Builders of small presses, test rigs and lifting stations need an electric cylinder that pushes, pulls and lifts under servo control, without a hydraulic unit. The kind wanted is a servo electric cylinder: a motor-driven rod that moves in and out of a body bolted to the machine by its front. The machine guides the load, so the rod sees almost no side force.

It works indoors in dry, dusty shops, in strokes with pauses. A lifted load must stay up when power fails. The machine's control needs 24 V signals at both ends of the stroke and at a reference point. Regreasing and changing a position switch must be possible with the cylinder mounted.

Users keep one type of servo drive, with its motor: 80 mm frame, 750 W, 3,000 rpm, 2.39 N m rated and 7.2 N m peak, pilot 70 mm, four M6 screws on 90 mm, shaft 19 × 35 mm, 184 mm long with every option fitted.

It is a mid-priced product. The maker is a drive builder with CNC lathes, mills and saws. Its suppliers cast, forge, mould, extrude, cut sheet, grind, harden and plate, and sell catalogue drive parts.

| Target or limit | Value |
|---|---|
| Frame size | 80 mm |
| Stroke | 150 mm |
| Thrust, push and pull | 6.3 kN rated, 10 kN peak |
| Speed | 100 mm/s |
| Payload, lifted vertically | 600 kg |
| Life with full payload | 1.5 million double strokes |
| Depth behind the mounting face | 420 mm at most |
| Room across, without cables | 260 × 130 mm |
| Mass | 20 kg at most |
| Supply | 220 V, 750 W |
| Machine's front plate | bore 70 H8, four M8 threads on 60 × 96 mm |
| Tool | female thread M30 × 1.5 |
| Volume | 400 a year |

## Design

## What the load asks of a 750 W motor

At 3,000 rpm and 100 mm/s, the rod must advance 2 mm for each motor turn. With 84 % efficiency, 2π × 2.39 N m × 0.84 / 2 mm gives 6.3 kN, so the motor is just large enough before the gearbox's no-load drag. The 10 kN peak needs 3.8 N m plus about 0.4 N m for that drag, and the drive limits the motor at 4.2 N m. That limit is to be corrected by the thrust measured at the rod, since without drag it would give 10 × 4.2 / 3.8 = 11 kN.

The case that sets the life is lifting 600 kg plus about 3 kg of rod and nut: 5.9 kN, in both directions of travel. The worst short cases are the 10 kN peak and a run into an end stop at full speed.

## Folding the drive and splitting the reduction

| Choice | Taken | Rejected, and why |
|---|---|---|
| Motor position | Beside the barrel, 373 mm behind the mounting face | In line: 305 mm of cylinder + 290 mm of motor, adapter and gearbox = 595 mm, against 420 |
| Reduction | 5:1 planetary gearbox, 1:1 belt, 10 mm lead | All 5:1 in the belt: a pulley on a 19 mm shaft is at least 30 mm across, so its partner is 150 mm, against 130 |
| | | 2.5:1 belt, 5 mm lead: the thrust bearings turn twice as often, and their estimated life drops from 2 to 1 million double strokes |
| Stopping the rod from turning | Key inside the barrel | Flats along the rod: the bush and wiper would no longer meet a round surface |

The motor ends at 358 mm from the underside, 15 mm short of the mounting face, so it stays clear of the machine's plate.

## Ball screw, nut and the space they share

The 25 × 10 screw is rated at 29 kN. (29 / 5.9)³ × 10 km gives about 1,190 km, or 4 million double strokes of 0.3 m. Its core is 21.6 mm; taken as a 220 mm column free at one end, it buckles at about 115 kN.

The nut's 62 mm flange sets the 63 mm bore. Its 40 mm body lies inside the piston and the hollow rod, 46 mm of it in the rod. Stacked end to end, those 46 mm would use nearly all the depth left.

At 10 kN the rod's weakest ring, 45.8 outside and 41 inside, carries 10,000 / 327 mm² = 31 MPa.

Two 7204 angular-contact bearings, back to back, take thrust both ways. A hexagon nut holds the inner rings. A clamp plate holds the outer rings with four M5 screws at 5 N m: 4 × 5 / (0.2 × 0.005) = 20 kN, twice the peak. It stands 0.5 mm off the block, so it always presses on the bearings and not on the block.

## Guiding the rod and holding its torque

A dry 50 × 20 mm bush and two PTFE bands guide the rod. At full stroke the centres of the bush and the lower band are only 66 mm apart, while the stud's end stands 223 mm beyond the bush. That suits a load guided by the machine, and no other.

At 10 kN the screw puts 10,000 × 0.010 / (2π × 0.9) = 17.7 N m on the nut. At 28.8 mm radius the key takes 615 N, over 3.9 × 13 mm of bronze: 12 MPa. The bronze block is separate, so wear doesn't cost a piston.

## Setting the belt's tension

Two 26-tooth pulleys at 116 mm centres take a 440 mm belt exactly: 2 × 116 + 26 × 8. The peak pull is 17.7 / 0.0331 = 535 N; the belt bears 1,200 N. Each span is set to 280 N, so the slack one keeps about 12 N at the peak.

The gearbox slides 2 mm either way in slots. A jack screw on the top plate pushes its corner, then four screws into captive square nuts lock it.

## Holding, stopping and signalling

A ball screw runs back under load. The payload puts 5,910 × 0.010 / (2π × 5) = 1.9 N m on the motor, so the motor is ordered with its 3.2 N m spring brake.

Polyurethane buffers stand 5 mm past each end of the stroke. They must absorb 14 J from payload and rotor. At 3 and 4 kN/mm they give about 3 mm at 9 to 11 kN. A full payload coming down adds its 5.9 kN, and the rear one then gives over 5 mm at an estimated 20 kN. Both are to be tested.

A magnet on the piston trips three slot switches. The limits act 1.5 mm past the stroke, leaving 3.5 mm to stop before a buffer. Braking the full payload on its way down takes about 14 J / (10 − 5.9) kN = 3.4 mm, before the drive's reaction, so the drive must limit travel by its encoder. At 0 and 150 mm the limits are still untripped, and all three switches are wired to the drive, so the machine's control gets no signals: both limits must move inward by over 1.5 mm, and all three switches be wired to the machine's control instead.

## Pieces for 400 a year

The barrel's bore, key groove, screw ports and switch slots all run its full length, so one extrusion die pays. The short housings are milled: castings would still need their seats, faces and threads cut. Bearing and seal seats are bored in one set-up, so that they share an axis.

| Pieces | Material | Process |
|---|---|---|
| Belt housing, top plate, bearing block, front flange, motor adapter | aluminium 6061-T6 | milled, anodised |
| Barrel | aluminium 6063-T6 | extruded, ends machined, honed, anodised |
| Piston | aluminium 7075-T6 | turned, milled |
| Rod, rod end | steel C45 | turned, chromed; rod ground |
| Clamp plate, bearing nut, bearing spacer | steel C45 | turned; spacer hardened and ground |
| Guide key, jack block | steel C45 | sawn from bar, drilled |
| Wear block | phosphor bronze | milled |
| Guide bands | PTFE, bronze-filled | cut from sheet, rolled |
| Buffers | TPU | turned from tube |
| Tip bush | acetal | turned |
| Tip stop | steel S235 | laser-cut |
| Pulleys | aluminium 6061-T6 | toothed bar, turned, broached |
| Pulley flanges | aluminium 5052-H32 | laser-cut |
| End washers | steel 11SMnPb30 | turned |

Motor, gearbox, ball screw, bearings, belt, seals, front bush and switches are bought.

## Cables, assembly and service

An 8 mm power cable and a 5.5 mm encoder cable leave the motor's side. Three switch leads run down the barrel's slots to a clip on the bearing block, which also has an earth screw.

The seal, spacer and bearings go into the block first. The screw, already carrying nut, piston and rod, follows and is locked. The barrel slides over the piston; a funnel closes the bands and the key's tapered nose finds its way. Top plate, front flange, gearbox, belt, motor and belt housing follow, then plugs, switches and leads.

With the cylinder mounted, a nipple greases the key and a plugged port reaches the ball nut. Switches leave through a window in their slots.

## Check against the brief

| Target | Verdict |
|---|---|
| 80 mm frame | Met: barrel and block 80 mm square |
| 150 mm stroke | Met, with 5 mm to each buffer |
| 6.3 kN rated | Missed in steady running, by estimate: 6.3 kN before the gearbox's no-load drag, which takes 110 % − 5.9 / 6.3 = 16 % of rated torque and leaves 5.3 kN; to be tested. Question to the buyer, since the motor is given: is 6.3 kN enough in strokes with pauses, the motor pulling at most 1 / 1.16² = 74 % of the time? |
| 10 kN peak | To be tested: motor 4.2 of 7.2 N m, belt 535 of 1,200 N and bearing clamp 20 kN allow it; the gearbox's rating for 18 N m is still to be confirmed |
| 100 mm/s | Met: 3,000 / 5 × 10 / 60 |
| 600 kg | To be tested: with drag, the motor needs an estimated 110 % of rated torque, so only strokes with pauses |
| Load held without power | Met while the belt is whole: brake factor 1.7; missed if the belt breaks |
| 1.5 million double strokes | Screw 4 million; bearings an estimated 2 million, to be tested, as are the belt and the wear of bronze block, bush and bands over 1.5 million × 0.3 m = 450 km |
| 420 mm depth | 373 mm before the ball screw gets its own brake; to be checked with it |
| 260 × 130 mm | Met: 230 × 118 mm, over the cable clip |
| 20 kg | Estimated 17 kg without the ball screw's own brake, to be weighed with it; steel for barrel, block and flange would add over 5 kg |
| 220 V, 750 W | 220 V met by the given motor; 750 W exceeded in a full lift, by estimate: 110 % × 750 = 825 W at the shaft, before losses. Question to the buyer: can the supply give that between pauses? |
| Front plate and tool | Met: 70 mm pilot, 9 mm holes on 60 × 96, M30 × 1.5 stud |
| Signals, service | Signals missed until the limit switches are moved and all three switches wired to the machine's control; service met: port, nipple and window |
| Dusty shops | To be tested: wiper, O-rings and a sintered breather guard the barrel; the belt case has no gasket and needs one if dust gets in |
| Mid price, 400 a year | Not costed; prices of all pieces, second brake included, are needed before release |

Two weak spots remain. The brake acts through the belt, so a broken belt drops the load; where people work under it, the machine needs its own catch. Before release, a second spring brake must therefore go on the ball screw itself, with a sensor that cuts its current once the screw no longer follows the motor. On the screw the payload makes 5,910 × 0.010 / 2π = 9.4 N m, so at the motor brake's factor of 1.7 this one must hold 16 N m. The model that follows has neither yet. Still to be worked out are a brake of that torque in the 47 mm of depth left, the longer screw end that carries it, the sensor's place, the mass and cost of both, and how far the load falls before the brake grips. And if the drive pushes the full payload down at its 10 kN peak, the rear buffer gives an estimated 6 to 7 mm at about 35 kN, to be tested. The rod end has 8 mm before it would meet the bush on the screw's tip. Driven out empty at that peak, the rod squeezes the front buffer by an estimated 5.9 mm, at 4 × 5.9 = 24 kN: more than the 5 mm to the screw's tip stop and the 20 kN of the bearing clamp. So the drive's force must be limited lower near both ends, or the buffers enlarged.

design.py (build123d, millimetres) builds the pieces and their assembly, and ends with product, the parts list, where each made piece names the folder of its shop programs. Its other words: bodies: what moves as one, the first standing still; joins: how the copies of a body hold; joints: a tree, each at 0 in the pose drawn; stops: copies that meet at the end of a range; couples: gears, screws, belts and cables; cables: drawn only; order: each copy with the way it comes from, and how far; show: about six seconds of the product at work; in_place: wound, tied or threaded where it sits; yearly: how many are made in a year; spec: the ratings, loads, sizes and flows of such a product; drives: what moves each axis; tools: tool points with their payload; unit: two parts of one bought reducer or screw. Part 1 of 3:

FILE: design.py
"""Fold-back servo electric cylinder: 80 mm frame, 150 mm stroke, 6.3 kN at 100 mm/s.

The rod stands on the z axis, the motor and gearbox beside it on +x, the belt case on the floor.
Round pieces are given as half sections of (diameter, z) corners; a third number is a chamfer.
"""
import math
from functools import cache

from build123d import *


# ---- Shop standards
EDGE = 0.5  # broken edges and lead-ins
LEAD_IN = 1  # where a seal or a thread enters
SLIP = 0.04  # off a spigot that slides into its bore
LOOSE = 0.5  # round a ring that only lies in its seat
CHROME = 0.02  # the rod's plating
PITCH = {2.5: 0.45, 3: 0.5, 4: 0.7, 5: 0.8, 6: 1, 8: 1.25, 10: 1.5}
TAP_DRILL = {2.5: 2.05, 3: 2.5, 4: 3.3, 5: 4.2, 6: 5, 8: 6.8}
CLEARANCE = {2.5: 2.9, 3: 3.4, 4: 4.5, 5: 5.5, 6: 6.6, 8: 9}
COUNTERBORE = {3: 6.4, 5: 10, 6: 11, 8: 14}
CAP_HEAD = {2.5: (4.5, 2), 3: (5.5, 2.5), 5: (8.5, 4), 6: (10, 5), 8: (13, 6)}  # ISO 4762: head, key
DRILL_POINT = math.tan(math.radians(20)) / 2  # height of a 140 degree point for each mm of diameter
FINE_PITCH, RELIEF_W, RELIEF_DEPTH = 1.5, 3, 2.2  # large threads and their run-outs, on the diameter
DOWEL_D, DOWEL_TIGHT, DOWEL_FREE, DOWEL_L, DOWEL_DRILL, DOWEL_DEPTH = 4, 3.98, 4.03, 12, 3.8, 6.5

# ---- Belt case
CASE_X0, CASE_L, CASE_W, CASE_R = -45, 226, 118, 2.5
HOUSING_H, PLATE_T = 56, 12
CASE_MID, CASE_H = CASE_X0 + CASE_L / 2, HOUSING_H + PLATE_T
DRIVE_X = 116  # from the screw to the gearbox
CAVITY_L, CAVITY_W, CAVITY_R, FLOOR_T = 216, 88, 12, 6
CASE_SCREW, CASE_SCREW_L, CASE_SCREW_SINK = 5, 60, 5.5
CASE_SCREW_XS, CASE_SCREW_Y = (-37, 56.5, 150), 51
CASE_SCREWS = [(x, side * CASE_SCREW_Y) for side in (-1, 1) for x in CASE_SCREW_XS]
CASE_DOWELS = [(10, -CASE_SCREW_Y), (170, CASE_SCREW_Y)]
TENSION, TENSION_PLAY = 2, 0.2  # the gearbox slides this far each way to tighten the belt
SQUARE_NUT_AF, SQUARE_NUT_T = 10, 5  # DIN 557 M6
NUT_GROOVE_L, NUT_GROOVE_W, NUT_GROOVE_DEPTH = 98, 10.3, 6.5
JACK_W, JACK_L, JACK_R, JACK_ANGLE = 9.53, 24, 66, 135  # 3/8 inch square bar, off the gearbox's corner, where a straight key reaches it
JACK_SCREW, JACK_SCREW_L, JACK_BOLT, JACK_BOLT_L, JACK_BOLT_Y = 5, 20, 5, 20, 7.5

# ---- Barrel and what closes it
FRAME, FRAME_R = 80, 5
BLOCK_H, BARREL_L = 52, 235
BARREL_Z = CASE_H + BLOCK_H
FLANGE_Z = BARREL_Z + BARREL_L
BORE, EXTRUDED_BORE = 63, 62.7  # honed to H8
TIE, TIE_SQUARE, TIE_DEPTH = 8, 60, 25
TIES = [(sx * TIE_SQUARE / 2, sy * TIE_SQUARE / 2) for sx, sy in ((1, 1), (-1, 1), (-1, -1), (1, -1))]
REAR_TIE_L, REAR_TIE_SINK, FRONT_TIE_L, FRONT_TIE_SINK = 80, 5, 30, 9
BARREL_DOWEL, END_DOWEL = (35, 19), (-35, -19)  # clock the barrel to the block; the block to the plate and the flange to the barrel
REGISTER_D, SPIGOT_L = 68, 7
FUNNEL_D, FUNNEL_ANGLE = 67, 30  # closes the guide bands as the barrel goes over them
O_RING_D, O_RING_CORD = 65, 1.5
O_GROOVE_D, O_GROOVE_W, O_GROOVE_Z = 65.6, 2, 2.5
FACE_GROOVE_X, FACE_GROOVE_W, FACE_GROOVE_DEPTH, SECTION_R = 19.5, 6, 1.5, 0.5
SLOT_YS, SLOT_MOUTH, SLOT_W, SLOT_LIP, SLOT_DEPTH = (22.5, 16, 9.5), 4, 5.1, 1, 4.6  # for 4 mm magnetic switches
WINDOW_W, WINDOW_L, WINDOW_R, WINDOW_DEPTH, WINDOW_Z = 20, 32, 3.5, 1.5, 120  # the switches go into the left slots here
FLANGE_W, FLANGE_T, FLANGE_R = 118, 18, 2.5
BOSS_D, BOSS_H = 70, 3
MOUNT_HOLE, MOUNT_Y = 9, 48
MOUNTS = [(x, math.copysign(MOUNT_Y, y)) for x, y in TIES]
BUSH_D, BUSH_L, BUSH_STOP_D, BUSH_JOINT, BUSH_LEAD = 55, 20, 51, 0.5, 20  # H7 seat for an ISO 3547 wrapped bush; lead-in in degrees
WIPER_D, WIPER_W, WIPER_MOUTH, WIPER_LIP, WIPER_GRIP = 58, 5, 55, 1.5, 0.8  # groove for a 50 x 58 wiper
FRONT_BUFFER_BORE, FRONT_BUFFER_D, FRONT_BUFFER_L = 53, 61, 11
REAR_BUFFER_D, REAR_BUFFER_L, BUFFER_FOOT = 39, 14, 3
BUFFER_SCREW, BUFFER_SCREW_L, BUFFER_PCD, BUFFER_TAP, BUFFER_ANGLES = 3, 8, 54, 6, (90, 270)
BLOCK_THROAT_D = 29
REAR_REGISTER, FRONT_REGISTER, WELL_DEPTH = SPIGOT_L + LOOSE, SPIGOT_L + BUFFER_FOOT + LOOSE, SPIGOT_L + REAR_BUFFER_L
FUNNEL_L = (FUNNEL_D - BORE) / 2 / math.tan(math.radians(FUNNEL_ANGLE))
WIPER_Z = FLANGE_T + BOSS_H - WIPER_LIP - WIPER_W  # in the flange

# ---- Thrust bearings
THRUST, THRUST_SEAL_T = (20, 47, 14), 1  # 7204 B-2RS: bore, outside, width
BLOCK_SEAL, SEAL_SEAT_L = (28, 35, 4), 4.5
CLAMP_D, CLAMP_T, CLAMP_BORE, CLAMP_NOSE, CLAMP_NOSE_BORE = 68, 8, 38, 2.5, 40
CLAMP_GAP = 0.5  # stays open under the block, so that the screws clamp the bearings at any width
CLAMP_SCREW, CLAMP_SCREW_L, CLAMP_PCD, CLAMP_TAP = 5, 20, 57, 14
SEAT_DEPTH = CLAMP_NOSE - CLAMP_GAP + 2 * THRUST[2]
SEAL_DEPTH = SEAT_DEPTH + SEAL_SEAT_L
SPACER_L = 8
LOCK_NUT_AF, LOCK_NUT_L, LOCK_NOSE_D, LOCK_NOSE_L, LOCK_PITCH = 31.75, 12, 28, 1, 1  # 1 1/4 inch hexagon bar, which takes a 32 spanner
LOCK_FACE_D, LOCK_CORNER_D, LOCK_BEVEL = 31, 37, 1.7
SET_SCREW, SET_SCREW_L, SET_SCREW_Z, SET_SCREW_ANGLES = 4, 6, 5, (30, 150)
CLAMP_Z, THRUST_Z = CASE_H - CLAMP_GAP - CLAMP_T, CASE_H - CLAMP_GAP + CLAMP_NOSE
SCREW_Z = CASE_H + SEAT_DEPTH + SPACER_L  # the ball screw's shoulder

# ---- Ball screw and nut
SCREW_D, LEAD, THREAD_L = 25, 10, 264
BALL_D, BALL_PCD, BALL_PLAY, BALL_TURNS, BALLS_A_TURN, BALL_Z = 4.76, 26.5, 0.12, 4, 16, 22
NUT_BORE, DEFLECTOR_D, DEFLECTOR_T = 26.9, 9, 3.5
PULLEY_SEAT_Z, PULLEY_SEAT_L = 54, 32  # both shafts' shoulders
SCREW_SEAT_D, SCREW_KEY = 16, (5, 25, 3, 2.3)  # DIN 6885: width, length, depth in shaft and in hub
TIP_D, TIP_SEAT_L, TIP_L = 15, 9.2, 12
TIP_STOP_D, TIP_STOP_BORE, TIP_STOP_T = 29, 15.2, 2.28
TIP_BUSH_D, TIP_BUSH_L, TIP_PLAY = 37.7, 6.7, 0.1
TIP_GROOVE_D, TIP_GROOVE_W = 14.3, 1.1  # for a DIN 471 circlip 15 x 1
TIP_CLIP_T, TIP_CLIP_BACK, TIP_CLIP_LUG, TIP_CLIP_LUG_W, TIP_CLIP_GAP, TIP_CLIP_HOLE = 1, 2.2, 3.6, 3.4, 3.3, 1.7
TIP_VENT_D, TIP_VENT_PCD = 3, 31.5
NUT_D, NUT_L, NUT_FLANGE_D, NUT_FLANGE_T, NUT_FLATS = 40, 85, 62, 12, 48  # DIN 69051 form B, SFU 2510-4
NUT_SCREW, NUT_SCREW_L, NUT_PCD, NUT_TAP, NUT_ANGLES = 6, 25, 51, 15, (0, 45, 135, 180, 225, 315)
STROKE, OVERRUN = 150, 5
NUT_Z = BARREL_Z + OVERRUN
TIP_Z = SCREW_Z + THREAD_L

# ---- Piston and guide key
PISTON_Z, PISTON_D, PISTON_L = NUT_Z + NUT_FLANGE_T, 62, 45
ROD_SEAT, INNER_RELIEF_W, INNER_RELIEF = 27, 4, 0.5
BAND_W, BAND_T, BAND_SEAT_D, BAND_ZS, BAND_GAP = 6, 1.5, 59.94, (2, 36.8), 24  # 0.06 to 0.11 of play in the bore; gap in degrees
MAGNET_W, MAGNET_T, MAGNET_SEAT_D, MAGNET_Z = 6, 3, 55.6, 28  # gives over 5 mT at the outer switch slot
GROOVE_PLAY = 0.2
PISTON_GROOVES = [(BAND_SEAT_D, BAND_ZS[0], BAND_W + GROOVE_PLAY), (MAGNET_SEAT_D, MAGNET_Z, MAGNET_W + GROOVE_PLAY), (BAND_SEAT_D, BAND_ZS[1], BAND_W + GROOVE_PLAY)]
KEY_W, KEY_H, KEY_L, KEY_Z, KEY_BACK, KEY_GROOVE_W = 7.94, 6.35, 198, 17, 33.2, 8.2  # 5/16 x 1/4 key steel
KEY_NOSE_W, KEY_NOSE_L = 4, 6
KEY_SCREW, KEY_SCREW_L, KEY_SCREW_ZS = 4, 12, (30, 70, 110, 150, 190)
KEY_SINK_D = 2.24 * KEY_SCREW
KEY_WAY_W, KEY_WAY_FLOOR = 10, 26.2
WEAR_W, WEAR_L, WEAR_R, WEAR_Z, WEAR_FLOOR = 26, 15, 3, 18, 24.5
WEAR_GROOVE_W, WEAR_GROOVE_FLOOR = 8.05, KEY_WAY_FLOOR - WEAR_FLOOR
WEAR_SCREW, WEAR_SCREW_L, WEAR_SCREW_X, WEAR_SCREW_SEAT = 3, 8, 8.5, 2.5
NIPPLE, NIPPLE_L, NIPPLE_AF, NIPPLE_TAP, GREASE_WAY, FLUSH_HEAD = 6, 5.5, 7, 7, 3, 2
PORT, PORT_PITCH, PORT_L = 8, 1, 8  # for a DIN 906 plug
PORT_Z = (SPIGOT_L + KEY_Z) / 2  # in the barrel, between the block's spigot and the key, over the retracted nut's nipple
KEY_GREASE_Z = PISTON_Z + WEAR_Z - BARREL_Z
BREATHER, BREATHER_Z = 5, 218

# ---- Rod
ROD_D, ROD_L, FLATS, FLATS_L, FLATS_TURN = 50, 245, 46, 16, 25
ROD_Z, ROD_GROUND = PISTON_Z + ROD_SEAT, ROD_D - SLIP - 2 * CHROME  # f7 once it is plated
ROD_BORE, ROD_THREAD, ROD_THREAD_L, NUT_ROOM_D, NUT_ROOM_L = 38.1, 48, 19, 41, 48  # 2 x 1/4 inch tube
PLUG_THREAD, PLUG_L, PLUG_ROOM, COLLAR_D, COLLAR_L = 40, 17, 24, 43, 3  # ends clear of the tip bush while the rear buffer gives
PLUG_RECESS_D, PLUG_RECESS = 26, 4  # clears the screw's tip while the rear buffer gives
STUD_D, STUD_L = 30, 32
ROD_NUT_AF, ROD_NUT_T, ROD_NUT_TURN = 41, 12, 6
ROD_TOP = ROD_Z + ROD_L

# ---- Belt drive, HTD 8M: 535 N of pull at the 10 kN peak, where the belt bears 1200 N
BELT_PITCH, BELT_W, PULLEY_TEETH, BELT_BACK, BELT_LAND = 8, 30, 26, 1.55, 0.69
BELT_TOOTH = [(0.96, 3.17), (1.77, 2.61), (2.37, 1.56), (2.9, 0)]  # half a tooth: along the belt, depth
PULLEY_PCD = PULLEY_TEETH * BELT_PITCH / math.pi
PULLEY_D = PULLEY_PCD - 2 * BELT_LAND
PULLEY_GROOVE_W, PULLEY_GROOVE_DEPTH, PULLEY_TIP_R = 5.3, 3.6, 0.7
PULLEY_L, PULLEY_FACE, PULLEY_HUB_D, PULLEY_HUB_LOW = 38, 32, 36, 1.5
PULLEY_RECESS_D, PULLEY_RECESS = 31, 5  # for the end washer
DRIVE_PULLEY_TURN = 180 / PULLEY_TEETH  # its teeth stand half a pitch on, since a span is 14.5 pitches long
PULLEY_Z = PULLEY_SEAT_Z - PULLEY_L
TEETH_Z, END_WASHER_TOP = PULLEY_Z + PULLEY_HUB_LOW, PULLEY_Z + PULLEY_RECESS
RIM_D, RIM_T, RIM_BORE = 73, 1.52, 36.3  # the pulleys' flanges
RIM_SCREW, RIM_SCREW_L, RIM_PCD, RIM_TAP, RIM_ANGLES = 3, 8, 46, 8, (60, 180, 300)
END_WASHER_D, END_WASHER_T, END_SCREW, END_SCREW_L, END_TAP = 30, 4, 6, 16, 14

# ---- Gearbox, 90 frame; heights from its mounting face
GEARBOX, GEARBOX_H, GEARBOX_FOOT_T, GEARBOX_FOOT_D, GEARBOX_CORNER_D = 90, 50, 8.5, 116, 108
GEARBOX_SCREW, GEARBOX_SCREW_L, GEARBOX_PCD, SCOOP_W = 6, 20, 100, 15
GEARBOX_PILOT_D, GEARBOX_PILOT_L = 80, 10
OUTPUT_D, OUTPUT_KEY = 22, (6, 28, 3.5, 2.8)
MODULE, SUN_TEETH, PLANET_TEETH, BACKLASH = 0.8, 18, 27, 0.04
RING_TEETH = SUN_TEETH + 2 * PLANET_TEETH
RATIO, PLANET_R = 1 + RING_TEETH / SUN_TEETH, MODULE * (SUN_TEETH + PLANET_TEETH) / 2
GEAR_Z, GEAR_W, GEAR_PLAY, RING_D = 22, 18, 0.5, 72
PLANET_ANGLES, PLANET_PIN_D, PLANET_BORE = (0, 120, 240), 8, 12
CARRIER_D, CARRIER_Z, CARRIER_TOP, CARRIER_BORE, CARRIER_WINDOW = 53, 14, 46, 18, 25
OUTPUT_BEARING, CARRIER_BEARING, INPUT_BEARING = (30, 55, 13), (35, 47, 7), (25, 42, 9)  # 6006, 6807, 6905
OUTPUT_SEAL, INPUT_SEAL = (30, 47, 7), (25, 40, 7)
CARRIER_BEARING_Z, INPUT_BEARING_Z, INPUT_SEAL_Z, COVER_D, COVER_TOP = 47, 58, 72, 60, 80
SUN_SHANK_D, SUN_SHANK_TOP, HUB_Z, CIRCLIP = 12, 68, 55, (23.9, 30, 1.2)
CLAMP_COLLAR_D, CLAMP_COLLAR_W, CLAMP_SLIT, COLLAR_SCREW, COLLAR_SCREW_L, COLLAR_SEAT = 52, 14, 2, 6, 16, 6

# ---- Motor adapter
ADAPTER_Z, ADAPTER_H, ADAPTER_CORNER_D, ADAPTER_WAIST, ADAPTER_TAPER = CASE_H + GEARBOX_H, 56, 119, 20, 30
ADAPTER_SHOULDER = ADAPTER_WAIST + (ADAPTER_CORNER_D - GEARBOX_CORNER_D) / 2 / math.tan(math.radians(ADAPTER_TAPER))
ADAPTER_SCREW, ADAPTER_SCREW_L, ADAPTER_SCREW_AT = 5, 50, (23, -37)
ADAPTER_SCREW_SINK, ADAPTER_TAP, PILOT_DEPTH = 16, 12, 4
ACCESS_X, ACCESS_Z, ACCESS_D, CAP_D, CAP_T, CAP_L = -19, 42, 14, 18, 2, 7
CAP_RIB, CAP_RIBS = 0.4, 3
CLAMP_COLLAR_Z = GEARBOX_H + ACCESS_Z  # in the gearbox

# ---- Servo motor, 80 frame; heights from its mounting face
MOTOR_Z, MOTOR, MOTOR_L, MOTOR_FOOT_T, MOTOR_FOOT_R = ADAPTER_Z + ADAPTER_H, 80, 184, 8, 6
NOTCH_AT, NOTCH_R, RIB_R, COVER_Z = 26, 6, 1.5, 152
MOTOR_SCREW, MOTOR_SCREW_L, MOTOR_PCD, MOTOR_TAP = 6, 20, 90, 14
MOTOR_PILOT_D, MOTOR_PILOT_L, MOTOR_SHAFT_D, MOTOR_SHAFT_L = 70, 3, 19, 35
RIB_SCREW, MOTOR_TIE_AT, COVER_SCREW_AT, SCREW_NICHE_W, TIE_NICHE_H, COVER_NICHE_H = 3, (35, -23), (23, -35), 7, 7, 5
MOTOR_TIE_L, COVER_SCREW_L = 140, 35
SHIELD_TOP, HOUSING_TOP, BRAKE_TOP, MOTOR_ROOM_D, COVER_WALL = 20, 104, 136, 70, 3
FRONT_BEARING, REAR_BEARING, MOTOR_SEAL = (20, 47, 14), (15, 35, 11), (20, 35, 7)  # 6204, 6202
FRONT_BEARING_Z, REAR_BEARING_Z, WAVE_T = 6, 138, 1
STATOR_D, STATOR_BORE, STATOR_Z, STATOR_L, SLOTS = 74, 42, 32, 48, 12
YOKE_D, TOOTH_W, SHOE_T, SLOT_GAP, COIL_T, COIL_END, COIL_RS = 66, 5, 1.5, 2, 3.4, 9, (23.5, 32)
ROTOR_SEAT_D, ROTOR_CORE_D, ROTOR_D, POLES, POLE_ARC = 25, 35, 41, 10, 30
BUS_RING, BUS_T, PROTECTOR, PROTECTOR_AT = (52, 70), 3, (4, 8, 2.5), (28, 12)
BRAKE_D, BRAKE_BORE, BRAKE_DISC_D, BRAKE_HUB, BRAKE_GAP = 68, 26, 54, 18, 0.2
BRAKE_Z, BRAKE_PLATE_T, BRAKE_DISC_T, ARMATURE_T, PILLAR_D, PILLAR_PCD = 107, 3, 4, 4, 5, 61
BRAKE_COIL, BRAKE_COIL_H, BRAKE_SPRING_D, BRAKE_SPRING_L, BRAKE_SPRINGS = (36, 52), 13, 5, 12, (30, 90, 150, 210, 270, 330)
BUS_TOP = STATOR_Z + STATOR_L + COIL_END + BUS_T
ARMATURE_Z = BRAKE_Z + BRAKE_PLATE_T + BRAKE_DISC_T
MAGNET_BODY_Z = ARMATURE_Z + ARMATURE_T + BRAKE_GAP
ENCODER_SHAFT_D, CODE_DISC_D, CODE_DISC_Z, CODE_HUB_D, CODE_HUB_L = 9, 38, 162, 16, 8
BOARD_D, BOARD_T, BOARD_Z, POST_D, POST_PCD, POST_ANGLES = 56, 1.6, 167, 5, 48, (60, 180, 300)
LEAD_WAY, POWER_WAY, POWER_LEAD_Z, BRAKE_LEAD_Z, ENCODER_LEAD_Z = 5, 8, 94, 124, 175
LEAD_NOTCH, LEAD_ROOM = 3, 6  # the brake's leads pass the brake under their cover and come back in below it

# ---- Plugs and cables
PLUG_W, PLUG_H, PLUG_SCREW, PLUG_SCREW_L, PLUG_SCREW_Y, PLUG_SCREW_SEAT, PLUG_NICHE_W = 23, 14, 2.5, 12, 9, 9, 6
PLUG_TAP = PLUG_SCREW_L - PLUG_SCREW_SEAT + 0.8
POWER_PLUG, LEAD_COVER, ENCODER_PLUG = (74, 101.5), (102.5, 132), (166, 184)  # from, to
POWER_SCREWS = [(-PLUG_SCREW_Y, 91), (PLUG_SCREW_Y, 91)]
LEAD_COVER_SCREWS = [(-PLUG_SCREW_Y, 118), (PLUG_SCREW_Y, 118)]
ENCODER_SCREWS = [(-PLUG_SCREW_Y, 170), (PLUG_SCREW_Y, 181)]
LEAD_COVER_SLOPE, BOOT_L, BOOT_WALL = (10, 12), 5, 1.3
SOCKET_W, SOCKET_H = 11, 6
POWER_CABLE_D, ENCODER_CABLE_D, SWITCH_CABLE_D, EARTH_CABLE_D = 8, 5.5, 2.8, 3.6
POWER_BOOT_AT, ENCODER_BOOT_AT = (MOTOR / 2 + 8, 0), (MOTOR / 2 + 10, 4)
SWITCH_L, SWITCH_PLAY, SWITCH_SCREW, SWITCH_SCREW_L, SWITCH_SCREW_X = 24, 0.3, 2.5, 4, -8
SWITCH_REACH, LIMIT_PAST, HOME_AT = 6, 1.5, 10  # a switch answers so far before the magnet is centred on it; a limit trips so far past the stroke, and the payload stops 3 further on
MAGNET_AT, LIMIT_AT = PISTON_Z + MAGNET_Z + MAGNET_W / 2, SWITCH_REACH + LIMIT_PAST
SWITCH_ZS = (MAGNET_AT + STROKE + LIMIT_AT, MAGNET_AT - LIMIT_AT, MAGNET_AT + HOME_AT)  # the two limits and home
CLIP_D, CLIP_W, CLIP_T, CLIP_PLAY, CLIP_HOLE, CLIP_REACH, CLIP_END = 6, 10, 1.2, 0.2, 4.4, 11, 16  # P-clip round the switches' leads
TAG_HOLE, TAG_D, TAG_T, TAG_BARREL, TAG_SLEEVE = 4.3, 8.5, 0.8, (4, 7, 4.8), (4.9, 7.8, 10.5)  # ring terminal; diameter, start and length
LEAD_SCREW, LEAD_SCREW_L, LEAD_TAP, LEAD_WASHER, SPRING_WASHER = 4, 10, 9, (4.3, 9, 0.8), (4.1, 7.6, 0.9)  # for clip and terminal
CLIP_Y, CLIP_Z, EARTH_X, EARTH_Z = SLOT_YS[1], 33, -17, 16  # on the block's left side and back
DRIVE_PLUG, FEEDBACK_PLUG, BATTERY_BOX, SWITCH_PLUG = (36, 20, 16), (34, 18, 12), (44, 20, 18), (32, 9)
DRIVE_PLUG_AT, FEEDBACK_PLUG_AT, BATTERY_BOX_AT = (30, 122), (38, 100), (106, 100)  # where their cables enter
SWITCH_PLUG_X, SWITCH_PLUG_YS, EARTH_END_AT = 10, (64, 74, 84), (128, 68)


# ======== Helpers
def chamfered(points):
    """The corners of a half section with their chamfers worked in."""
    out = []
    for before, (d, z, *size), after in zip([points[-1], *points], points, [*points[1:], points[0]]):
        for other in (before, after) if size else ():
            share = size[0] / math.hypot((other[0] - d) / 2, other[1] - z)
            out.append((d + (other[0] - d) * share, z + (other[1] - z) * share))
        if not size:
            out.append((d, z))
    return out


def half_section(*points):
    with BuildSketch(Plane.XZ) as section:
        Polygon(*[(d / 2, z) for d, z in chamfered(points)], align=None)
    return section.sketch


def ring_section(bore, outside, low, high, edge=0):
    size = (edge,) if edge else ()
    return half_section((bore, low, *size), (outside, low, *size), (outside, high, *size), (bore, high, *size))


def sink(*points):
    """Cuts a round hole of this wall, from its mouth at z = 0 downward, at each current location."""
    wall = half_section((0, points[0][1]), *points, *([(0, points[-1][1])] if points[-1][0] else []))
    add(Solid.revolve(wall.face(), 360, Axis.Z), mode=Mode.SUBTRACT)


def plain_hole(d, depth):
    sink((d, 0), (d, -depth))


def counterbored_hole(size, head_depth, depth):
    sink((COUNTERBORE[size], 0), (COUNTERBORE[size], -head_depth), (CLEARANCE[size], -head_depth), (CLEARANCE[size], -depth))


def tap_floor(size, depth):
    """How deep a blind thread is drilled."""
    return depth + 3 * PITCH[size]


def tapped_hole(size, depth):
    core, floor = TAP_DRILL[size], tap_floor(size, depth)
    sink((size, 0), (size, -depth), (core, -depth), (core, -floor), (0, -floor - DRILL_POINT * core))


def dowel_hole(d=DOWEL_FREE):
    """Reamed over size where the dowel slides in, tight where it is pressed in."""
    floor = DOWEL_DEPTH + LEAD_IN
    sink((DOWEL_D + EDGE, 0), (d, -EDGE / 2), (d, -DOWEL_DEPTH), (DOWEL_DRILL, -DOWEL_DEPTH), (DOWEL_DRILL, -floor), (0, -floor - DRILL_POINT * DOWEL_DRILL))


def on_circle(pcd, angles):
    return [(pcd / 2 * math.cos(math.radians(a)), pcd / 2 * math.sin(math.radians(a))) for a in angles]


def four_times(x, y):
    return [(x, y), (-y, x), (-x, -y), (y, -x)]


def from_above(points, z):
    return [Pos(x, y, z) for x, y in points]


def from_below(points, z):
    return [Pos(x, y, z) * Rot(180, 0, 0) for x, y in points]


def from_side(angle, radius, z, across=0):
    """A place on a side face that looks toward this angle; its z points outward."""
    return Rot(0, 0, angle) * Pos(radius, across, z) * Rot(0, 90, 0)


def end_edges(part, end):
    """The outline of a piece's lowest (0) or highest (-1) face."""
    return part.faces().filter_by(Plane.XY).sort_by(Axis.Z)[end].outer_wire().edges()


def square_in_circle(side, d):
    with BuildSketch() as section:
        Rectangle(side, side)
        Circle(d / 2, mode=Mode.INTERSECT)
    return section.sketch


def flared_way(width, length):
    """A way for the guide key along y, with a lead-in at each end."""
    side = [(width / 2 + LEAD_IN, -length / 2), (width / 2, LEAD_IN - length / 2), (width / 2, length / 2 - LEAD_IN), (width / 2 + LEAD_IN, length / 2)]
    with BuildSketch() as way:
        Polygon(*side, *[(-x, -y) for x, y in side], align=None)
    return way.sketch


def at_height(z, section):
    return Pos(0, 0, z) * section


def keyway(shaft_d, key, z):
    """Mills a closed keyway for this key into the +x side of a shaft."""
    width, length, depth, _ = key
    with BuildSketch(Plane.YZ.offset(shaft_d / 2 - depth)) as slot:
        with Locations((0, z)):
            SlotOverall(length, width, rotation=90)
    extrude(slot.sketch, amount=depth, mode=Mode.SUBTRACT)


DIAGONALS, SQUARE = (45, 135, 225, 315), (0, 90, 180, 270)
CLAMP_SCREWS, NUT_SCREWS, RIM_SCREWS = on_circle(CLAMP_PCD, SQUARE), on_circle(NUT_PCD, NUT_ANGLES), on_circle(RIM_PCD, RIM_ANGLES)
GEARBOX_SCREWS, MOTOR_SCREWS = on_circle(GEARBOX_PCD, DIAGONALS), on_circle(MOTOR_PCD, DIAGONALS)
ADAPTER_SCREWS, PLANETS = four_times(*ADAPTER_SCREW_AT), on_circle(2 * PLANET_R, PLANET_ANGLES)
TENSION_SLOTS = [(DRIVE_X + x, y) for x, y in GEARBOX_SCREWS]
NUT_GROOVES = [(DRIVE_X, y) for _, y in GEARBOX_SCREWS[1:3]]
JACK_AT, JACK_HOLES = Pos(DRIVE_X, 0) * Rot(0, 0, JACK_ANGLE) * Pos(JACK_R, 0), [(0, -JACK_BOLT_Y), (0, JACK_BOLT_Y)]
JACK_BOLTS = [tuple((JACK_AT * Pos(x, y)).position)[:2] for x, y in JACK_HOLES]
TIP_VENTS, BUFFER_SCREWS = on_circle(TIP_VENT_PCD, RIM_ANGLES), on_circle(BUFFER_PCD, BUFFER_ANGLES)
CLIP_HOLE_AT, EARTH_HOLE_AT = from_side(180, FRAME / 2, CLIP_Z, CLIP_REACH - CLIP_Y), from_side(90, FRAME / 2, EARTH_Z, -EARTH_X)  # in the block
KEY_MID_Z = PULLEY_SEAT_Z - PULLEY_SEAT_L / 2
DEFLECTORS = [from_side(DIAGONALS[k], NUT_D / 2, BALL_Z + (k + 1) * LEAD) for k in range(BALL_TURNS)]


# ======== Belt case
def make_belt_housing():
    with BuildPart() as housing:
        with BuildSketch():
            with Locations((CASE_MID, 0)):
                RectangleRounded(CASE_L, CASE_W, CASE_R)
        extrude(amount=HOUSING_H)
        chamfer(end_edges(housing, 0) + end_edges(housing, -1), EDGE)
        with BuildSketch(Plane.XY.offset(FLOOR_T)):
            with Locations((CASE_MID, 0)):
                RectangleRounded(CAVITY_L, CAVITY_W, CAVITY_R)
        extrude(amount=HOUSING_H, mode=Mode.SUBTRACT)
        with Locations(from_below(CASE_SCREWS, 0)):
            counterbored_hole(CASE_SCREW, CASE_SCREW_SINK, HOUSING_H)
        with Locations(from_above(CASE_DOWELS, HOUSING_H)):
            dowel_hole()
    return housing.part


def make_top_plate():
    with BuildPart() as plate:
        with BuildSketch():
            with Locations((CASE_MID, 0)):
                RectangleRounded(CASE_L, CASE_W, CASE_R)
            Circle(CLAMP_D / 2, mode=Mode.SUBTRACT)  # centres the bearing block by its clamp plate
            with Locations((DRIVE_X, 0)):  # guides the gearbox's pilot
                SlotCenterToCenter(2 * TENSION, GEARBOX_PILOT_D + TENSION_PLAY, mode=Mode.SUBTRACT)
        extrude(amount=PLATE_T)
        chamfer(plate.faces().sort_by(Axis.Z)[-1].edges() + end_edges(plate, 0), EDGE)
        with BuildSketch():
            with Locations(TENSION_SLOTS):
                SlotCenterToCenter(2 * TENSION, CLEARANCE[GEARBOX_SCREW])
        extrude(amount=PLATE_T, mode=Mode.SUBTRACT)
        with BuildSketch():  # the square nuts slide in these and can't turn
            with Locations(NUT_GROOVES):
                SlotOverall(NUT_GROOVE_L, NUT_GROOVE_W)
        extrude(amount=NUT_GROOVE_DEPTH, mode=Mode.SUBTRACT)
        with Locations(from_below(TIES, 0)):
            counterbored_hole(TIE, REAR_TIE_SINK, PLATE_T)
        with Locations(from_above(CASE_SCREWS, PLATE_T)):
            plain_hole(CASE_SCREW, PLATE_T)
        with Locations(from_above(JACK_BOLTS, PLATE_T)):
            plain_hole(JACK_BOLT, PLATE_T)
        with Locations(from_below(CASE_DOWELS, 0)):
            dowel_hole(DOWEL_TIGHT)
        with Locations(from_above([END_DOWEL], PLATE_T)):
            dowel_hole()
    return plate.part


def make_jack_block():
    with BuildPart() as block:  # its screw pushes the gearbox along its guide until the belt is tight
        Box(JACK_W, JACK_L, JACK_W, align=(Align.CENTER, Align.CENTER, Align.MIN))
        with Locations(from_above(JACK_HOLES, JACK_W)):
            plain_hole(CLEARANCE[JACK_BOLT], JACK_W)
        with Locations(from_side(0, JACK_W / 2, JACK_W / 2)):
            plain_hole(JACK_SCREW, JACK_W)
    return block.part


# ======== Bearing block, barrel and front flange
def spigot_section(face, way):
    """The spigot that enters the barrel's register, with its O-ring groove."""
    d, near, far, end = REGISTER_D - SLIP, face + way * O_GROOVE_Z, face + way * (O_GROOVE_Z + O_GROOVE_W), face + way * SPIGOT_L
    return half_section((0, face), (d, face), (d, near), (O_GROOVE_D, near), (O_GROOVE_D, far), (d, far), (d, end, EDGE), (0, end))


def make_bearing_block():
    seat, seal, top = THRUST[1], BLOCK_SEAL[1], BLOCK_H + SPIGOT_L
    with BuildPart() as block:
        with BuildSketch():
            RectangleRounded(FRAME, FRAME, FRAME_R)
        extrude(amount=BLOCK_H)
        revolve(spigot_section(BLOCK_H, 1), Axis.Z)
        with Locations(from_below([(0, 0)], 0)):  # H7 seat of the two 7204 bearings, H8 seat of the seal
            sink((seat + 2 * EDGE, 0), (seat, -EDGE), (seat, -SEAT_DEPTH), (seal, -SEAT_DEPTH, EDGE), (seal, -SEAL_DEPTH), (BLOCK_THROAT_D, -SEAL_DEPTH), (BLOCK_THROAT_D, -top))
        with Locations((0, 0, top)):  # room for the nut's flange and screw heads, seat of the buffer
            sink((BORE + 2 * EDGE, 0), (BORE, -EDGE), (BORE, -WELL_DEPTH))
        with Locations(from_above(BUFFER_SCREWS, top - WELL_DEPTH)):
            tapped_hole(BUFFER_SCREW, BUFFER_TAP)
        with Locations(from_below(TIES, 0)):
            plain_hole(CLEARANCE[TIE], BLOCK_H)
        with Locations(from_below(CLAMP_SCREWS, 0)):
            tapped_hole(CLAMP_SCREW, CLAMP_TAP)
        with Locations(from_below([END_DOWEL], 0) + from_above([BARREL_DOWEL], BLOCK_H)):
            dowel_hole(DOWEL_TIGHT)
        with Locations(CLIP_HOLE_AT, EARTH_HOLE_AT):
            tapped_hole(LEAD_SCREW, LEAD_TAP)
    return block.part


def barrel_section(bore):
    """The extrusion: bore, key groove, four screw ports, shallow grooves front and back, switch slots at the sides."""
    with BuildSketch() as section:
        Rectangle(FRAME, FRAME)
        fillet(section.vertices(), FRAME_R)
        square = section.vertices()
        with GridLocations(2 * FACE_GROOVE_X, FRAME, 2, 2):
            Rectangle(FACE_GROOVE_W, 2 * FACE_GROOVE_DEPTH, mode=Mode.SUBTRACT)
        with PolarLocations(FRAME / 2, 2):
            with Locations([(0, -y) for y in SLOT_YS]):
                Rectangle(2 * SLOT_DEPTH, SLOT_MOUTH, mode=Mode.SUBTRACT)
        fillet([v for v in section.vertices() if v not in square and max(abs(v.X), abs(v.Y)) > FRAME / 2 - EDGE and min(abs(v.X), abs(v.Y)) < TIE_SQUARE / 2], SECTION_R)
        with PolarLocations(FRAME / 2 - (SLOT_LIP + SLOT_DEPTH) / 2, 2):
            with Locations([(0, -y) for y in SLOT_YS]):
                RectangleRounded(SLOT_DEPTH - SLOT_LIP, SLOT_W, SECTION_R / 2, mode=Mode.SUBTRACT)
        Circle(bore / 2, mode=Mode.SUBTRACT)
        Rectangle(KEY_GROOVE_W, KEY_BACK, align=(Align.CENTER, Align.MIN), mode=Mode.SUBTRACT)
        with Locations(TIES):
            Circle(TAP_DRILL[TIE] / 2, mode=Mode.SUBTRACT)
    return section.sketch


def make_barrel():
    wall, sunk = FRAME / 2 - BORE / 2 + 1, (KEY_SINK_D - CLEARANCE[KEY_SCREW]) / 2
    with BuildPart() as barrel:
        extrude(barrel_section(BORE), amount=BARREL_L)
        for end, z, depth, dowel in ((from_below, 0, REAR_REGISTER, BARREL_DOWEL), (from_above, BARREL_L, FRONT_REGISTER, END_DOWEL)):
            with Locations(end([(0, 0)], z)):
                sink((REGISTER_D + 2 * LEAD_IN * math.tan(math.radians(30)), 0), (REGISTER_D, -LEAD_IN), (REGISTER_D, -depth))
            with Locations(end(TIES, z)):
                plain_hole(TIE, TIE_DEPTH)
            with Locations(end([dowel], z)):
                dowel_hole()
        with Locations(from_below([(0, 0)], REAR_REGISTER)):
            sink((FUNNEL_D, 0), (BORE, -FUNNEL_L))
        with Locations([from_side(90, FRAME / 2, KEY_Z + z) for z in KEY_SCREW_ZS]):
            sink((KEY_SINK_D, 0), (CLEARANCE[KEY_SCREW], -sunk), (CLEARANCE[KEY_SCREW], -wall))
        with Locations(from_side(90, FRAME / 2, KEY_GREASE_Z)):
            plain_hole(NIPPLE, wall)
        with Locations(from_side(90, FRAME / 2, PORT_Z)):  # the grease gun reaches the ball nut through it
            plain_hole(PORT, wall)
        with Locations(from_side(180, FRAME / 2, BREATHER_Z)):
            plain_hole(BREATHER, wall)
        with BuildSketch(Plane.YZ.offset(-FRAME / 2)):  # the lips are cut away, so that a switch is changed with the flange on
            with Locations((SLOT_YS[1], WINDOW_Z)):
                RectangleRounded(WINDOW_W, WINDOW_L, WINDOW_R)
        extrude(amount=WINDOW_DEPTH, mode=Mode.SUBTRACT)
    return barrel.part


def make_front_flange():
    top, bush_top = FLANGE_T + BOSS_H, BUSH_L - SPIGOT_L
    with BuildPart() as flange:
        with BuildSketch():
            RectangleRounded(FRAME, FLANGE_W, FLANGE_R)
        extrude(amount=FLANGE_T)
        chamfer(end_edges(flange, 0) + end_edges(flange, -1), EDGE)
        revolve(half_section((0, FLANGE_T), (BOSS_D - SLIP, FLANGE_T), (BOSS_D - SLIP, top, EDGE), (0, top)), Axis.Z)  # pilot for the host machine's 70 H8 bore
        revolve(spigot_section(0, -1), Axis.Z)
        revolve(half_section(
            (0, -SPIGOT_L), (BUSH_D + 2 * EDGE, -SPIGOT_L), (BUSH_D, EDGE - SPIGOT_L), (BUSH_D, bush_top),
            (BUSH_STOP_D, bush_top), (BUSH_STOP_D, WIPER_Z), (WIPER_D, WIPER_Z), (WIPER_D, WIPER_Z + WIPER_W),
            (WIPER_MOUTH, WIPER_Z + WIPER_W), (WIPER_MOUTH, top), (0, top)), Axis.Z, mode=Mode.SUBTRACT)  # seats of bush and wiper
        with Locations(from_above(TIES, FLANGE_T)):
            counterbored_hole(TIE, FRONT_TIE_SINK, FLANGE_T)
        with Locations(from_above(MOUNTS, FLANGE_T)):  # for M8 bolts of the host machine
            plain_hole(MOUNT_HOLE, FLANGE_T)
        with Locations(from_below([END_DOWEL], 0)):
            dowel_hole(DOWEL_TIGHT)
    return flange.part


def buffer_section(bore, foot, nose, length):
    """Polyurethane of 95 Shore A: a foot that holds it, and a nose with room to bulge. It gives about 3 mm and takes the 14 J of rotor and payload at full speed."""
    return half_section((bore, 0, EDGE), (foot, 0, EDGE), (foot, BUFFER_FOOT, EDGE), (nose, BUFFER_FOOT), (nose, length, EDGE), (bore, length, EDGE))


def make_front_buffer():
    with BuildPart() as buffer:  # its foot is shut in between the floor of the barrel's register and the flange's spigot; 4 kN a mm
        revolve(buffer_section(FRONT_BUFFER_BORE, REGISTER_D - LOOSE, FRONT_BUFFER_D, FRONT_BUFFER_L), Axis.Z)
    return buffer.part


def make_rear_buffer():
    with BuildPart() as buffer:  # meets the nut's flange inside its screw heads; 3 kN a mm
        revolve(buffer_section(BLOCK_THROAT_D, BORE - LOOSE, REAR_BUFFER_D, REAR_BUFFER_L), Axis.Z)
        with Locations(from_above(BUFFER_SCREWS, BUFFER_FOOT)):
            plain_hole(CLEARANCE[BUFFER_SCREW], BUFFER_FOOT)
    return buffer.part


def make_guide_key():
    with BuildPart() as key:
        Box(KEY_W, KEY_H, KEY_L, align=(Align.CENTER, Align.MAX, Align.MIN))
        end = key.faces().sort_by(Axis.Z)[0]  # its nose finds the piston's way and turns the piston into line
        chamfer(end.edges().filter_by(Axis.Y), (KEY_W - KEY_NOSE_W) / 2, KEY_NOSE_L, reference=end)
        with Locations([from_side(90, 0, z) for z in KEY_SCREW_ZS]):
            plain_hole(KEY_SCREW, KEY_H)
        with Locations(from_side(90, 0, KEY_GREASE_Z - KEY_Z)):
            plain_hole(GREASE_WAY, KEY_H)
    return key.part


# ======== What holds the ball screw
def make_clamp_plate():
    rim, nose, top = CLAMP_D - SLIP, THRUST[1] - SLIP, CLAMP_T + CLAMP_NOSE
    with BuildPart() as plate:  # its nose presses on the outer rings
        revolve(half_section((CLAMP_BORE, 0), (rim, 0, EDGE), (rim, CLAMP_T, EDGE), (nose, CLAMP_T), (nose, top, EDGE),
                             (CLAMP_NOSE_BORE, top), (CLAMP_NOSE_BORE, CLAMP_T), (CLAMP_BORE, CLAMP_T)), Axis.Z)
        with Locations(from_above(CLAMP_SCREWS, CLAMP_T)):
            plain_hole(CLEARANCE[CLAMP_SCREW], CLAMP_T)
    return plate.part


def make_bearing_spacer():
    with BuildPart() as spacer:  # the lip seal runs on it
        revolve(ring_section(THRUST[0], BLOCK_SEAL[0], 0, SPACER_L, EDGE), Axis.Z)
    return spacer.part


def make_bearing_nut():
    shoulder = LOCK_NUT_L - LOCK_NOSE_L
    with BuildPart() as nut:  # M20 x 1; its nose presses on the inner rings
        with BuildSketch():
            RegularPolygon(LOCK_NUT_AF / 2, 6, major_radius=False)
        extrude(amount=LOCK_NUT_L)
        revolve(half_section((THRUST[0], 0), (LOCK_FACE_D, 0), (LOCK_CORNER_D, LOCK_BEVEL), (LOCK_CORNER_D, shoulder - LOCK_BEVEL), (LOCK_FACE_D, shoulder),
                             (LOCK_NOSE_D, shoulder), (LOCK_NOSE_D, LOCK_NUT_L), (THRUST[0], LOCK_NUT_L)), Axis.Z, mode=Mode.INTERSECT)
        with Locations([from_side(a, LOCK_NUT_AF / 2, SET_SCREW_Z) for a in SET_SCREW_ANGLES]):
            plain_hole(SET_SCREW, LOCK_NUT_AF / 2)
    return nut.part


def make_tip_stop():
    with BuildPart() as stop:  # keeps the nut from running off the screw
        with BuildSketch():
            Circle(TIP_STOP_D / 2)
            Circle(TIP_STOP_BORE / 2, mode=Mode.SUBTRACT)
        extrude(amount=TIP_STOP_T)
    return stop.part


def make_tip_bush():
    with BuildPart() as bush:
        revolve(ring_section(TIP_D, TIP_BUSH_D, 0, TIP_BUSH_L, EDGE), Axis.Z)
        with Locations(from_above(TIP_VENTS, TIP_BUSH_L)):  # air passes as the rod moves
            plain_hole(TIP_VENT_D, TIP_BUSH_L)
    return bush.part


# ======== Piston and rod
def make_piston():
    relief_d, relief_top = ROD_THREAD + INNER_RELIEF, ROD_SEAT + INNER_RELIEF_W
    with BuildPart() as piston:
        revolve(half_section((NUT_D, 0, EDGE), (PISTON_D, 0, EDGE), (PISTON_D, PISTON_L, EDGE), (ROD_THREAD, PISTON_L), (ROD_THREAD, relief_top),
                             (relief_d, relief_top), (relief_d, ROD_SEAT), (NUT_D, ROD_SEAT)), Axis.Z)  # H7 for the nut, M48 x 1.5 for the rod
        for d, z, width in PISTON_GROOVES:
            revolve(ring_section(d, BORE, z, z + width), Axis.Z, mode=Mode.SUBTRACT)
        extrude(Pos(0, KEY_WAY_FLOOR, PISTON_L / 2) * Rot(-90, 0, 0) * flared_way(KEY_WAY_W, PISTON_L), amount=PISTON_D / 2, mode=Mode.SUBTRACT)
        with BuildSketch(Plane.XZ.offset(-WEAR_FLOOR)):
            with Locations((0, WEAR_Z)):
                RectangleRounded(WEAR_W, WEAR_L, WEAR_R)
        extrude(amount=-PISTON_D / 2, mode=Mode.SUBTRACT)
        with Locations([from_side(90, WEAR_FLOOR, WEAR_Z, side * WEAR_SCREW_X) for side in (-1, 1)]):
            plain_hole(WEAR_SCREW, WEAR_FLOOR)
        with Locations(from_below(NUT_SCREWS, 0)):
            tapped_hole(NUT_SCREW, NUT_TAP)
    return piston.part


def make_wear_block():
    height = PISTON_D / 2 - WEAR_FLOOR
    with BuildPart() as block:  # lies on z = 0, the groove along y
        with BuildSketch():
            RectangleRounded(WEAR_W - SLIP, WEAR_L - SLIP, WEAR_R)
        extrude(amount=height)
        with Locations((0, 0, -WEAR_FLOOR)):  # flush with the piston
            Cylinder(PISTON_D / 2, WEAR_W, rotation=(90, 0, 0), mode=Mode.INTERSECT)
        extrude(at_height(WEAR_GROOVE_FLOOR, flared_way(WEAR_GROOVE_W, WEAR_L - SLIP)), amount=height, mode=Mode.SUBTRACT)
        with Locations([(side * WEAR_SCREW_X, 0, height) for side in (-1, 1)]):
            counterbored_hole(WEAR_SCREW, height - WEAR_SCREW_SEAT, height)
    return block.part


def split_ring(seat_d, thickness, width):
    """A strip laid round the piston, open where the guide key passes."""
    with BuildPart() as ring:
        revolve(Rot(0, 0, 90 + BAND_GAP / 2) * ring_section(seat_d, seat_d + 2 * thickness, 0, width), Axis.Z, 360 - BAND_GAP)
    return ring.part


def make_guide_band():
    return split_ring(BAND_SEAT_D, BAND_T, BAND_W)


def make_magnet_ring():
    return split_ring(MAGNET_SEAT_D, MAGNET_T, MAGNET_W)


def make_rod():
    shoulder, floor = ROD_THREAD_L + RELIEF_W, ROD_L - PLUG_ROOM
    with BuildPart() as rod:
        revolve(half_section(
            (ROD_BORE, NUT_ROOM_L + LEAD_IN), (NUT_ROOM_D, NUT_ROOM_L - EDGE), (NUT_ROOM_D, 0),  # over the ball nut
            (ROD_THREAD, 0, LEAD_IN), (ROD_THREAD, ROD_THREAD_L),  # M48 x 1.5
            (ROD_THREAD - RELIEF_DEPTH, ROD_THREAD_L), (ROD_THREAD - RELIEF_DEPTH, shoulder), (ROD_GROUND, shoulder), (ROD_GROUND, ROD_L, LEAD_IN),
            (COLLAR_D, ROD_L), (COLLAR_D, ROD_L - COLLAR_L), (PLUG_THREAD, ROD_L - COLLAR_L), (PLUG_THREAD, floor + INNER_RELIEF_W),  # M40 x 1.5
            (PLUG_THREAD + INNER_RELIEF, floor + INNER_RELIEF_W), (PLUG_THREAD + INNER_RELIEF, floor), (ROD_BORE, floor)), Axis.Z)
        with Locations((0, 0, ROD_L)):  # a spanner holds the rod here while the tool is screwed on
            with PolarLocations(FLATS / 2, 2):
                Box(ROD_D, ROD_D, FLATS_L, align=(Align.MIN, Align.CENTER, Align.MAX), mode=Mode.SUBTRACT)
    return rod.part


def make_rod_end():
    neck, collar, thread_top = PLUG_THREAD - RELIEF_DEPTH, COLLAR_D - SLIP, -COLLAR_L - RELIEF_W
    with BuildPart() as end:  # its collar lies flush in the rod; the tool screws onto its M30 x 1.5
        revolve(half_section(
            (0, PLUG_RECESS - PLUG_L), (PLUG_RECESS_D, PLUG_RECESS - PLUG_L), (PLUG_RECESS_D, -PLUG_L),
            (PLUG_THREAD, -PLUG_L, LEAD_IN), (PLUG_THREAD, thread_top), (neck, thread_top), (neck, -COLLAR_L), (collar, -COLLAR_L, EDGE), (collar, 0),
            (STUD_D - RELIEF_DEPTH, 0), (STUD_D - RELIEF_DEPTH, RELIEF_W), (STUD_D, RELIEF_W), (STUD_D, STUD_L, FINE_PITCH), (0, STUD_L)), Axis.Z)
    return end.part


# ======== Belt drive
@cache
def pulley_section(turn=0):
    with BuildSketch() as section:
        Circle(PULLEY_D / 2)
        with PolarLocations(PULLEY_D / 2, PULLEY_TEETH, 180 / PULLEY_TEETH):
            SlotOverall(2 * PULLEY_GROOVE_DEPTH, PULLEY_GROOVE_W, mode=Mode.SUBTRACT)
        fillet([v for v in section.vertices() if math.hypot(v.X, v.Y) > PULLEY_D / 2 - SLIP and abs(v.Y) > SLIP], PULLEY_TIP_R)
    return section.sketch.rotate(Axis.Z, turn)


def pulley(bore, key, turn=0):
    teeth_top = PULLEY_HUB_LOW + PULLEY_FACE
    with BuildPart() as wheel:
        extrude(at_height(PULLEY_HUB_LOW, pulley_section(turn)), amount=PULLEY_FACE)
        revolve(half_section((0, 0), (PULLEY_HUB_D, 0, EDGE), (PULLEY_HUB_D, PULLEY_L, EDGE), (0, PULLEY_L)), Axis.Z)
        with Locations((0, 0, PULLEY_L)):
            sink((bore + 2 * EDGE, 0), (bore, -EDGE), (bore, -PULLEY_L))
        with Locations(from_below([(0, 0)], 0)):
            sink((PULLEY_RECESS_D + 2 * EDGE, 0), (PULLEY_RECESS_D, -EDGE), (PULLEY_RECESS_D, -PULLEY_RECESS))
        Box(bore / 2 + key[3], key[0], PULLEY_L, align=(Align.MIN, Align.CENTER, Align.MIN), mode=Mode.SUBTRACT)  # DIN 6885 keyway
        with Locations(from_below(RIM_SCREWS, PULLEY_HUB_LOW) + from_above(RIM_SCREWS, teeth_top)):
            tapped_hole(RIM_SCREW, RIM_TAP)
    return wheel.part


def make_screw_pulley():
    return pulley(SCREW_SEAT_D, SCREW_KEY)

def make_drive_pulley():
    return pulley(OUTPUT_D, OUTPUT_KEY, DRIVE_PULLEY_TURN)


def make_pulley_flange():
    with BuildPart() as flange:
        with BuildSketch():
            Circle(RIM_D / 2)
            Circle(RIM_BORE / 2, mode=Mode.SUBTRACT)
            with Locations(RIM_SCREWS):
                Circle(CLEARANCE[RIM_SCREW] / 2, mode=Mode.SUBTRACT)
        extrude(amount=RIM_T)
    return flange.part


def make_end_washer():
    with BuildPart() as washer:
        revolve(half_section((CLEARANCE[END_SCREW], 0), (END_WASHER_D, 0, EDGE), (END_WASHER_D, END_WASHER_T, EDGE), (CLEARANCE[END_SCREW], END_WASHER_T)), Axis.Z)
    return washer.part


def belt_point(along, out):
    """The point so far along the belt, clockwise from the back of the screw's pulley, and so far outside its pitch line."""
    half = DRIVE_X + PULLEY_TEETH * BELT_PITCH / 2
    turn = max(along % half - DRIVE_X, 0) / (PULLEY_PCD / 2)
    x, y = min(along % half, DRIVE_X) + (PULLEY_PCD / 2 + out) * math.sin(turn), (PULLEY_PCD / 2 + out) * math.cos(turn)
    return (x, y) if 0 <= along < half else (DRIVE_X - x, -y)


def make_belt():
    flank = [(u, -BELT_LAND - depth) for u, depth in BELT_TOOTH]
    tooth = [(-u, out) for u, out in reversed(flank)] + flank
    with BuildPart() as belt:
        with BuildSketch():
            with Locations((DRIVE_X / 2, 0)):
                SlotCenterToCenter(DRIVE_X, PULLEY_PCD + 2 * BELT_BACK)
            teeth = PULLEY_TEETH + 2 * DRIVE_X // BELT_PITCH
            Polygon(*[belt_point(k * BELT_PITCH + u, out) for k in range(teeth) for u, out in tooth][::-1], align=None, mode=Mode.SUBTRACT)
        extrude(amount=BELT_W / 2, both=True)
    return belt.part


# ======== Motor adapter
def make_motor_adapter():
    with BuildPart() as adapter:
        revolve(half_section((COVER_D, 0, EDGE), (GEARBOX_CORNER_D, 0), (GEARBOX_CORNER_D, ADAPTER_WAIST), (ADAPTER_CORNER_D, ADAPTER_SHOULDER), (ADAPTER_CORNER_D, ADAPTER_H),
                             (MOTOR_PILOT_D, ADAPTER_H, EDGE), (MOTOR_PILOT_D, ADAPTER_H - PILOT_DEPTH), (COVER_D, ADAPTER_H - PILOT_DEPTH)), Axis.Z)  # H7 for the pilot of an 80 frame motor
        Box(GEARBOX, GEARBOX, ADAPTER_H, align=(Align.CENTER, Align.CENTER, Align.MIN), mode=Mode.INTERSECT)
        chamfer(end_edges(adapter, -1), EDGE)
        with Locations(from_above(MOTOR_SCREWS, ADAPTER_H)):
            tapped_hole(MOTOR_SCREW, MOTOR_TAP)
        with Locations(from_above(ADAPTER_SCREWS, ADAPTER_H)):
            counterbored_hole(ADAPTER_SCREW, ADAPTER_SCREW_SINK, ADAPTER_H)
        with Locations(from_side(-90, GEARBOX / 2, ACCESS_Z, ACCESS_X)):  # a key reaches the clamp screw through it
            plain_hole(ACCESS_D, GEARBOX / 2)
    return adapter.part


# ======== Bought: standard parts
def key_socket(across, z, depth):
    with BuildSketch(Plane.XY.offset(z)) as socket:
        RegularPolygon(across / 2, 6, major_radius=False)
    extrude(socket.sketch, amount=-depth, mode=Mode.SUBTRACT)


def make_cap_screw(size, length):
    head, key = CAP_HEAD[size]
    with BuildPart() as screw:
        revolve(half_section((0, -length), (size, -length, min(0.12 * size, 0.6)), (size, 0), (head, 0), (head, size, 0.09 * size), (0, size)), Axis.Z)
        key_socket(key, size, 0.55 * size)
    return screw.part


def make_button_screw(size, length):
    head, height = 1.9 * size, 0.55 * size
    with BuildPart() as screw:
        with BuildSketch(Plane.XZ):
            with BuildLine():
                Polyline((0.4 * size, height), (0, height), (0, -length), (0.38 * size, -length), (size / 2, 0.12 * size - length), (size / 2, 0), (head / 2, 0), (head / 2, 0.15 * height))
                RadiusArc((head / 2, 0.15 * height), (0.4 * size, height), -size)
            make_face()
        revolve(axis=Axis.Z)
        key_socket(2 / 3 * size, height, 0.6 * height)
    return screw.part


def make_sunk_screw(size, length):
    head = 2.24 * size
    with BuildPart() as screw:
        revolve(half_section((0, -length), (size, -length, 0.1 * size), (size, (size - head) / 2), (head, 0), (0, 0)), Axis.Z)
        key_socket(0.625 * size, 0, 0.44 * size)
    return screw.part


def make_set_screw():
    tip = SET_SCREW / 2
    with BuildPart() as screw:  # its brass tip lies on z = 0
        revolve(half_section((0, 0), (tip, 0), (tip, LEAD_IN), (SET_SCREW, LEAD_IN, EDGE), (SET_SCREW, SET_SCREW_L, EDGE), (0, SET_SCREW_L)), Axis.Z)
        key_socket(SET_SCREW / 2, SET_SCREW_L, 0.6 * SET_SCREW)
    return screw.part


def make_jack_screw():
    with BuildPart() as screw:
        revolve(half_section((0, -JACK_SCREW_L), (JACK_SCREW, -JACK_SCREW_L, 0.6), (JACK_SCREW, 0), (0, 0)), Axis.Z)
        key_socket(JACK_SCREW / 2, 0, 0.6 * JACK_SCREW)
    return screw.part


def make_port_plug():
    with BuildPart() as plug:
        revolve(ring_section(0, PORT, -PORT_L, 0), Axis.Z)
        chamfer(end_edges(plug, 0) + end_edges(plug, -1), EDGE)
        key_socket(PORT / 2, 0, PORT_L / 2)
    return plug.part


def hexagon_nut(size, across, height, cone):
    corner = across / math.cos(math.radians(30))
    bevel = (corner - across) / 2 * math.tan(math.radians(cone))
    with BuildPart() as nut:
        with BuildSketch():
            RegularPolygon(across / 2, 6, major_radius=False)
        extrude(amount=height)
        revolve(half_section((size, 0), (across - EDGE, 0), (corner + EDGE, bevel + EDGE / 2), (corner + EDGE, height - bevel - EDGE / 2), (across - EDGE, height), (size, height)), Axis.Z, mode=Mode.INTERSECT)
    return nut.part


def make_rod_nut():
    return hexagon_nut(STUD_D, ROD_NUT_AF, ROD_NUT_T, cone=45)


def make_tip_circlip():
    inner, across = TIP_GROOVE_D / 2, (TIP_CLIP_GAP + TIP_CLIP_LUG_W) / 2
    reach = inner + TIP_CLIP_LUG
    with BuildPart() as circlip:
        with BuildSketch():
            with Locations((0, 0.2 * TIP_CLIP_BACK)):  # it thins toward its lugs
                Circle(inner + 0.8 * TIP_CLIP_BACK)
            Rectangle(TIP_CLIP_GAP + 2 * TIP_CLIP_LUG_W, reach, align=(Align.CENTER, Align.MAX))
            Circle(reach, mode=Mode.INTERSECT)
            Circle(inner, mode=Mode.SUBTRACT)
            Rectangle(TIP_CLIP_GAP, 2 * reach, align=(Align.CENTER, Align.MAX), mode=Mode.SUBTRACT)
            with Locations([(side * across, -math.sqrt((reach - TIP_CLIP_HOLE) ** 2 - across ** 2)) for side in (-1, 1)]):
                Circle(TIP_CLIP_HOLE / 2, mode=Mode.SUBTRACT)
        extrude(amount=TIP_CLIP_T)
    return circlip.part


def make_front_bush():
    nose = BUSH_D - 2 * LEAD_IN * math.tan(math.radians(BUSH_LEAD))
    with BuildPart() as bush:  # lined with bronze and PTFE, it runs dry; the front buffer keeps it from walking out
        revolve(half_section((ROD_D, 0, EDGE), (nose, 0), (BUSH_D, LEAD_IN), (BUSH_D, BUSH_L - LEAD_IN), (nose, BUSH_L), (ROD_D, BUSH_L, EDGE)), Axis.Z)
        Box(BUSH_JOINT, BUSH_D, BUSH_L, align=(Align.CENTER, Align.MAX, Align.MIN), mode=Mode.SUBTRACT)
    return bush.part
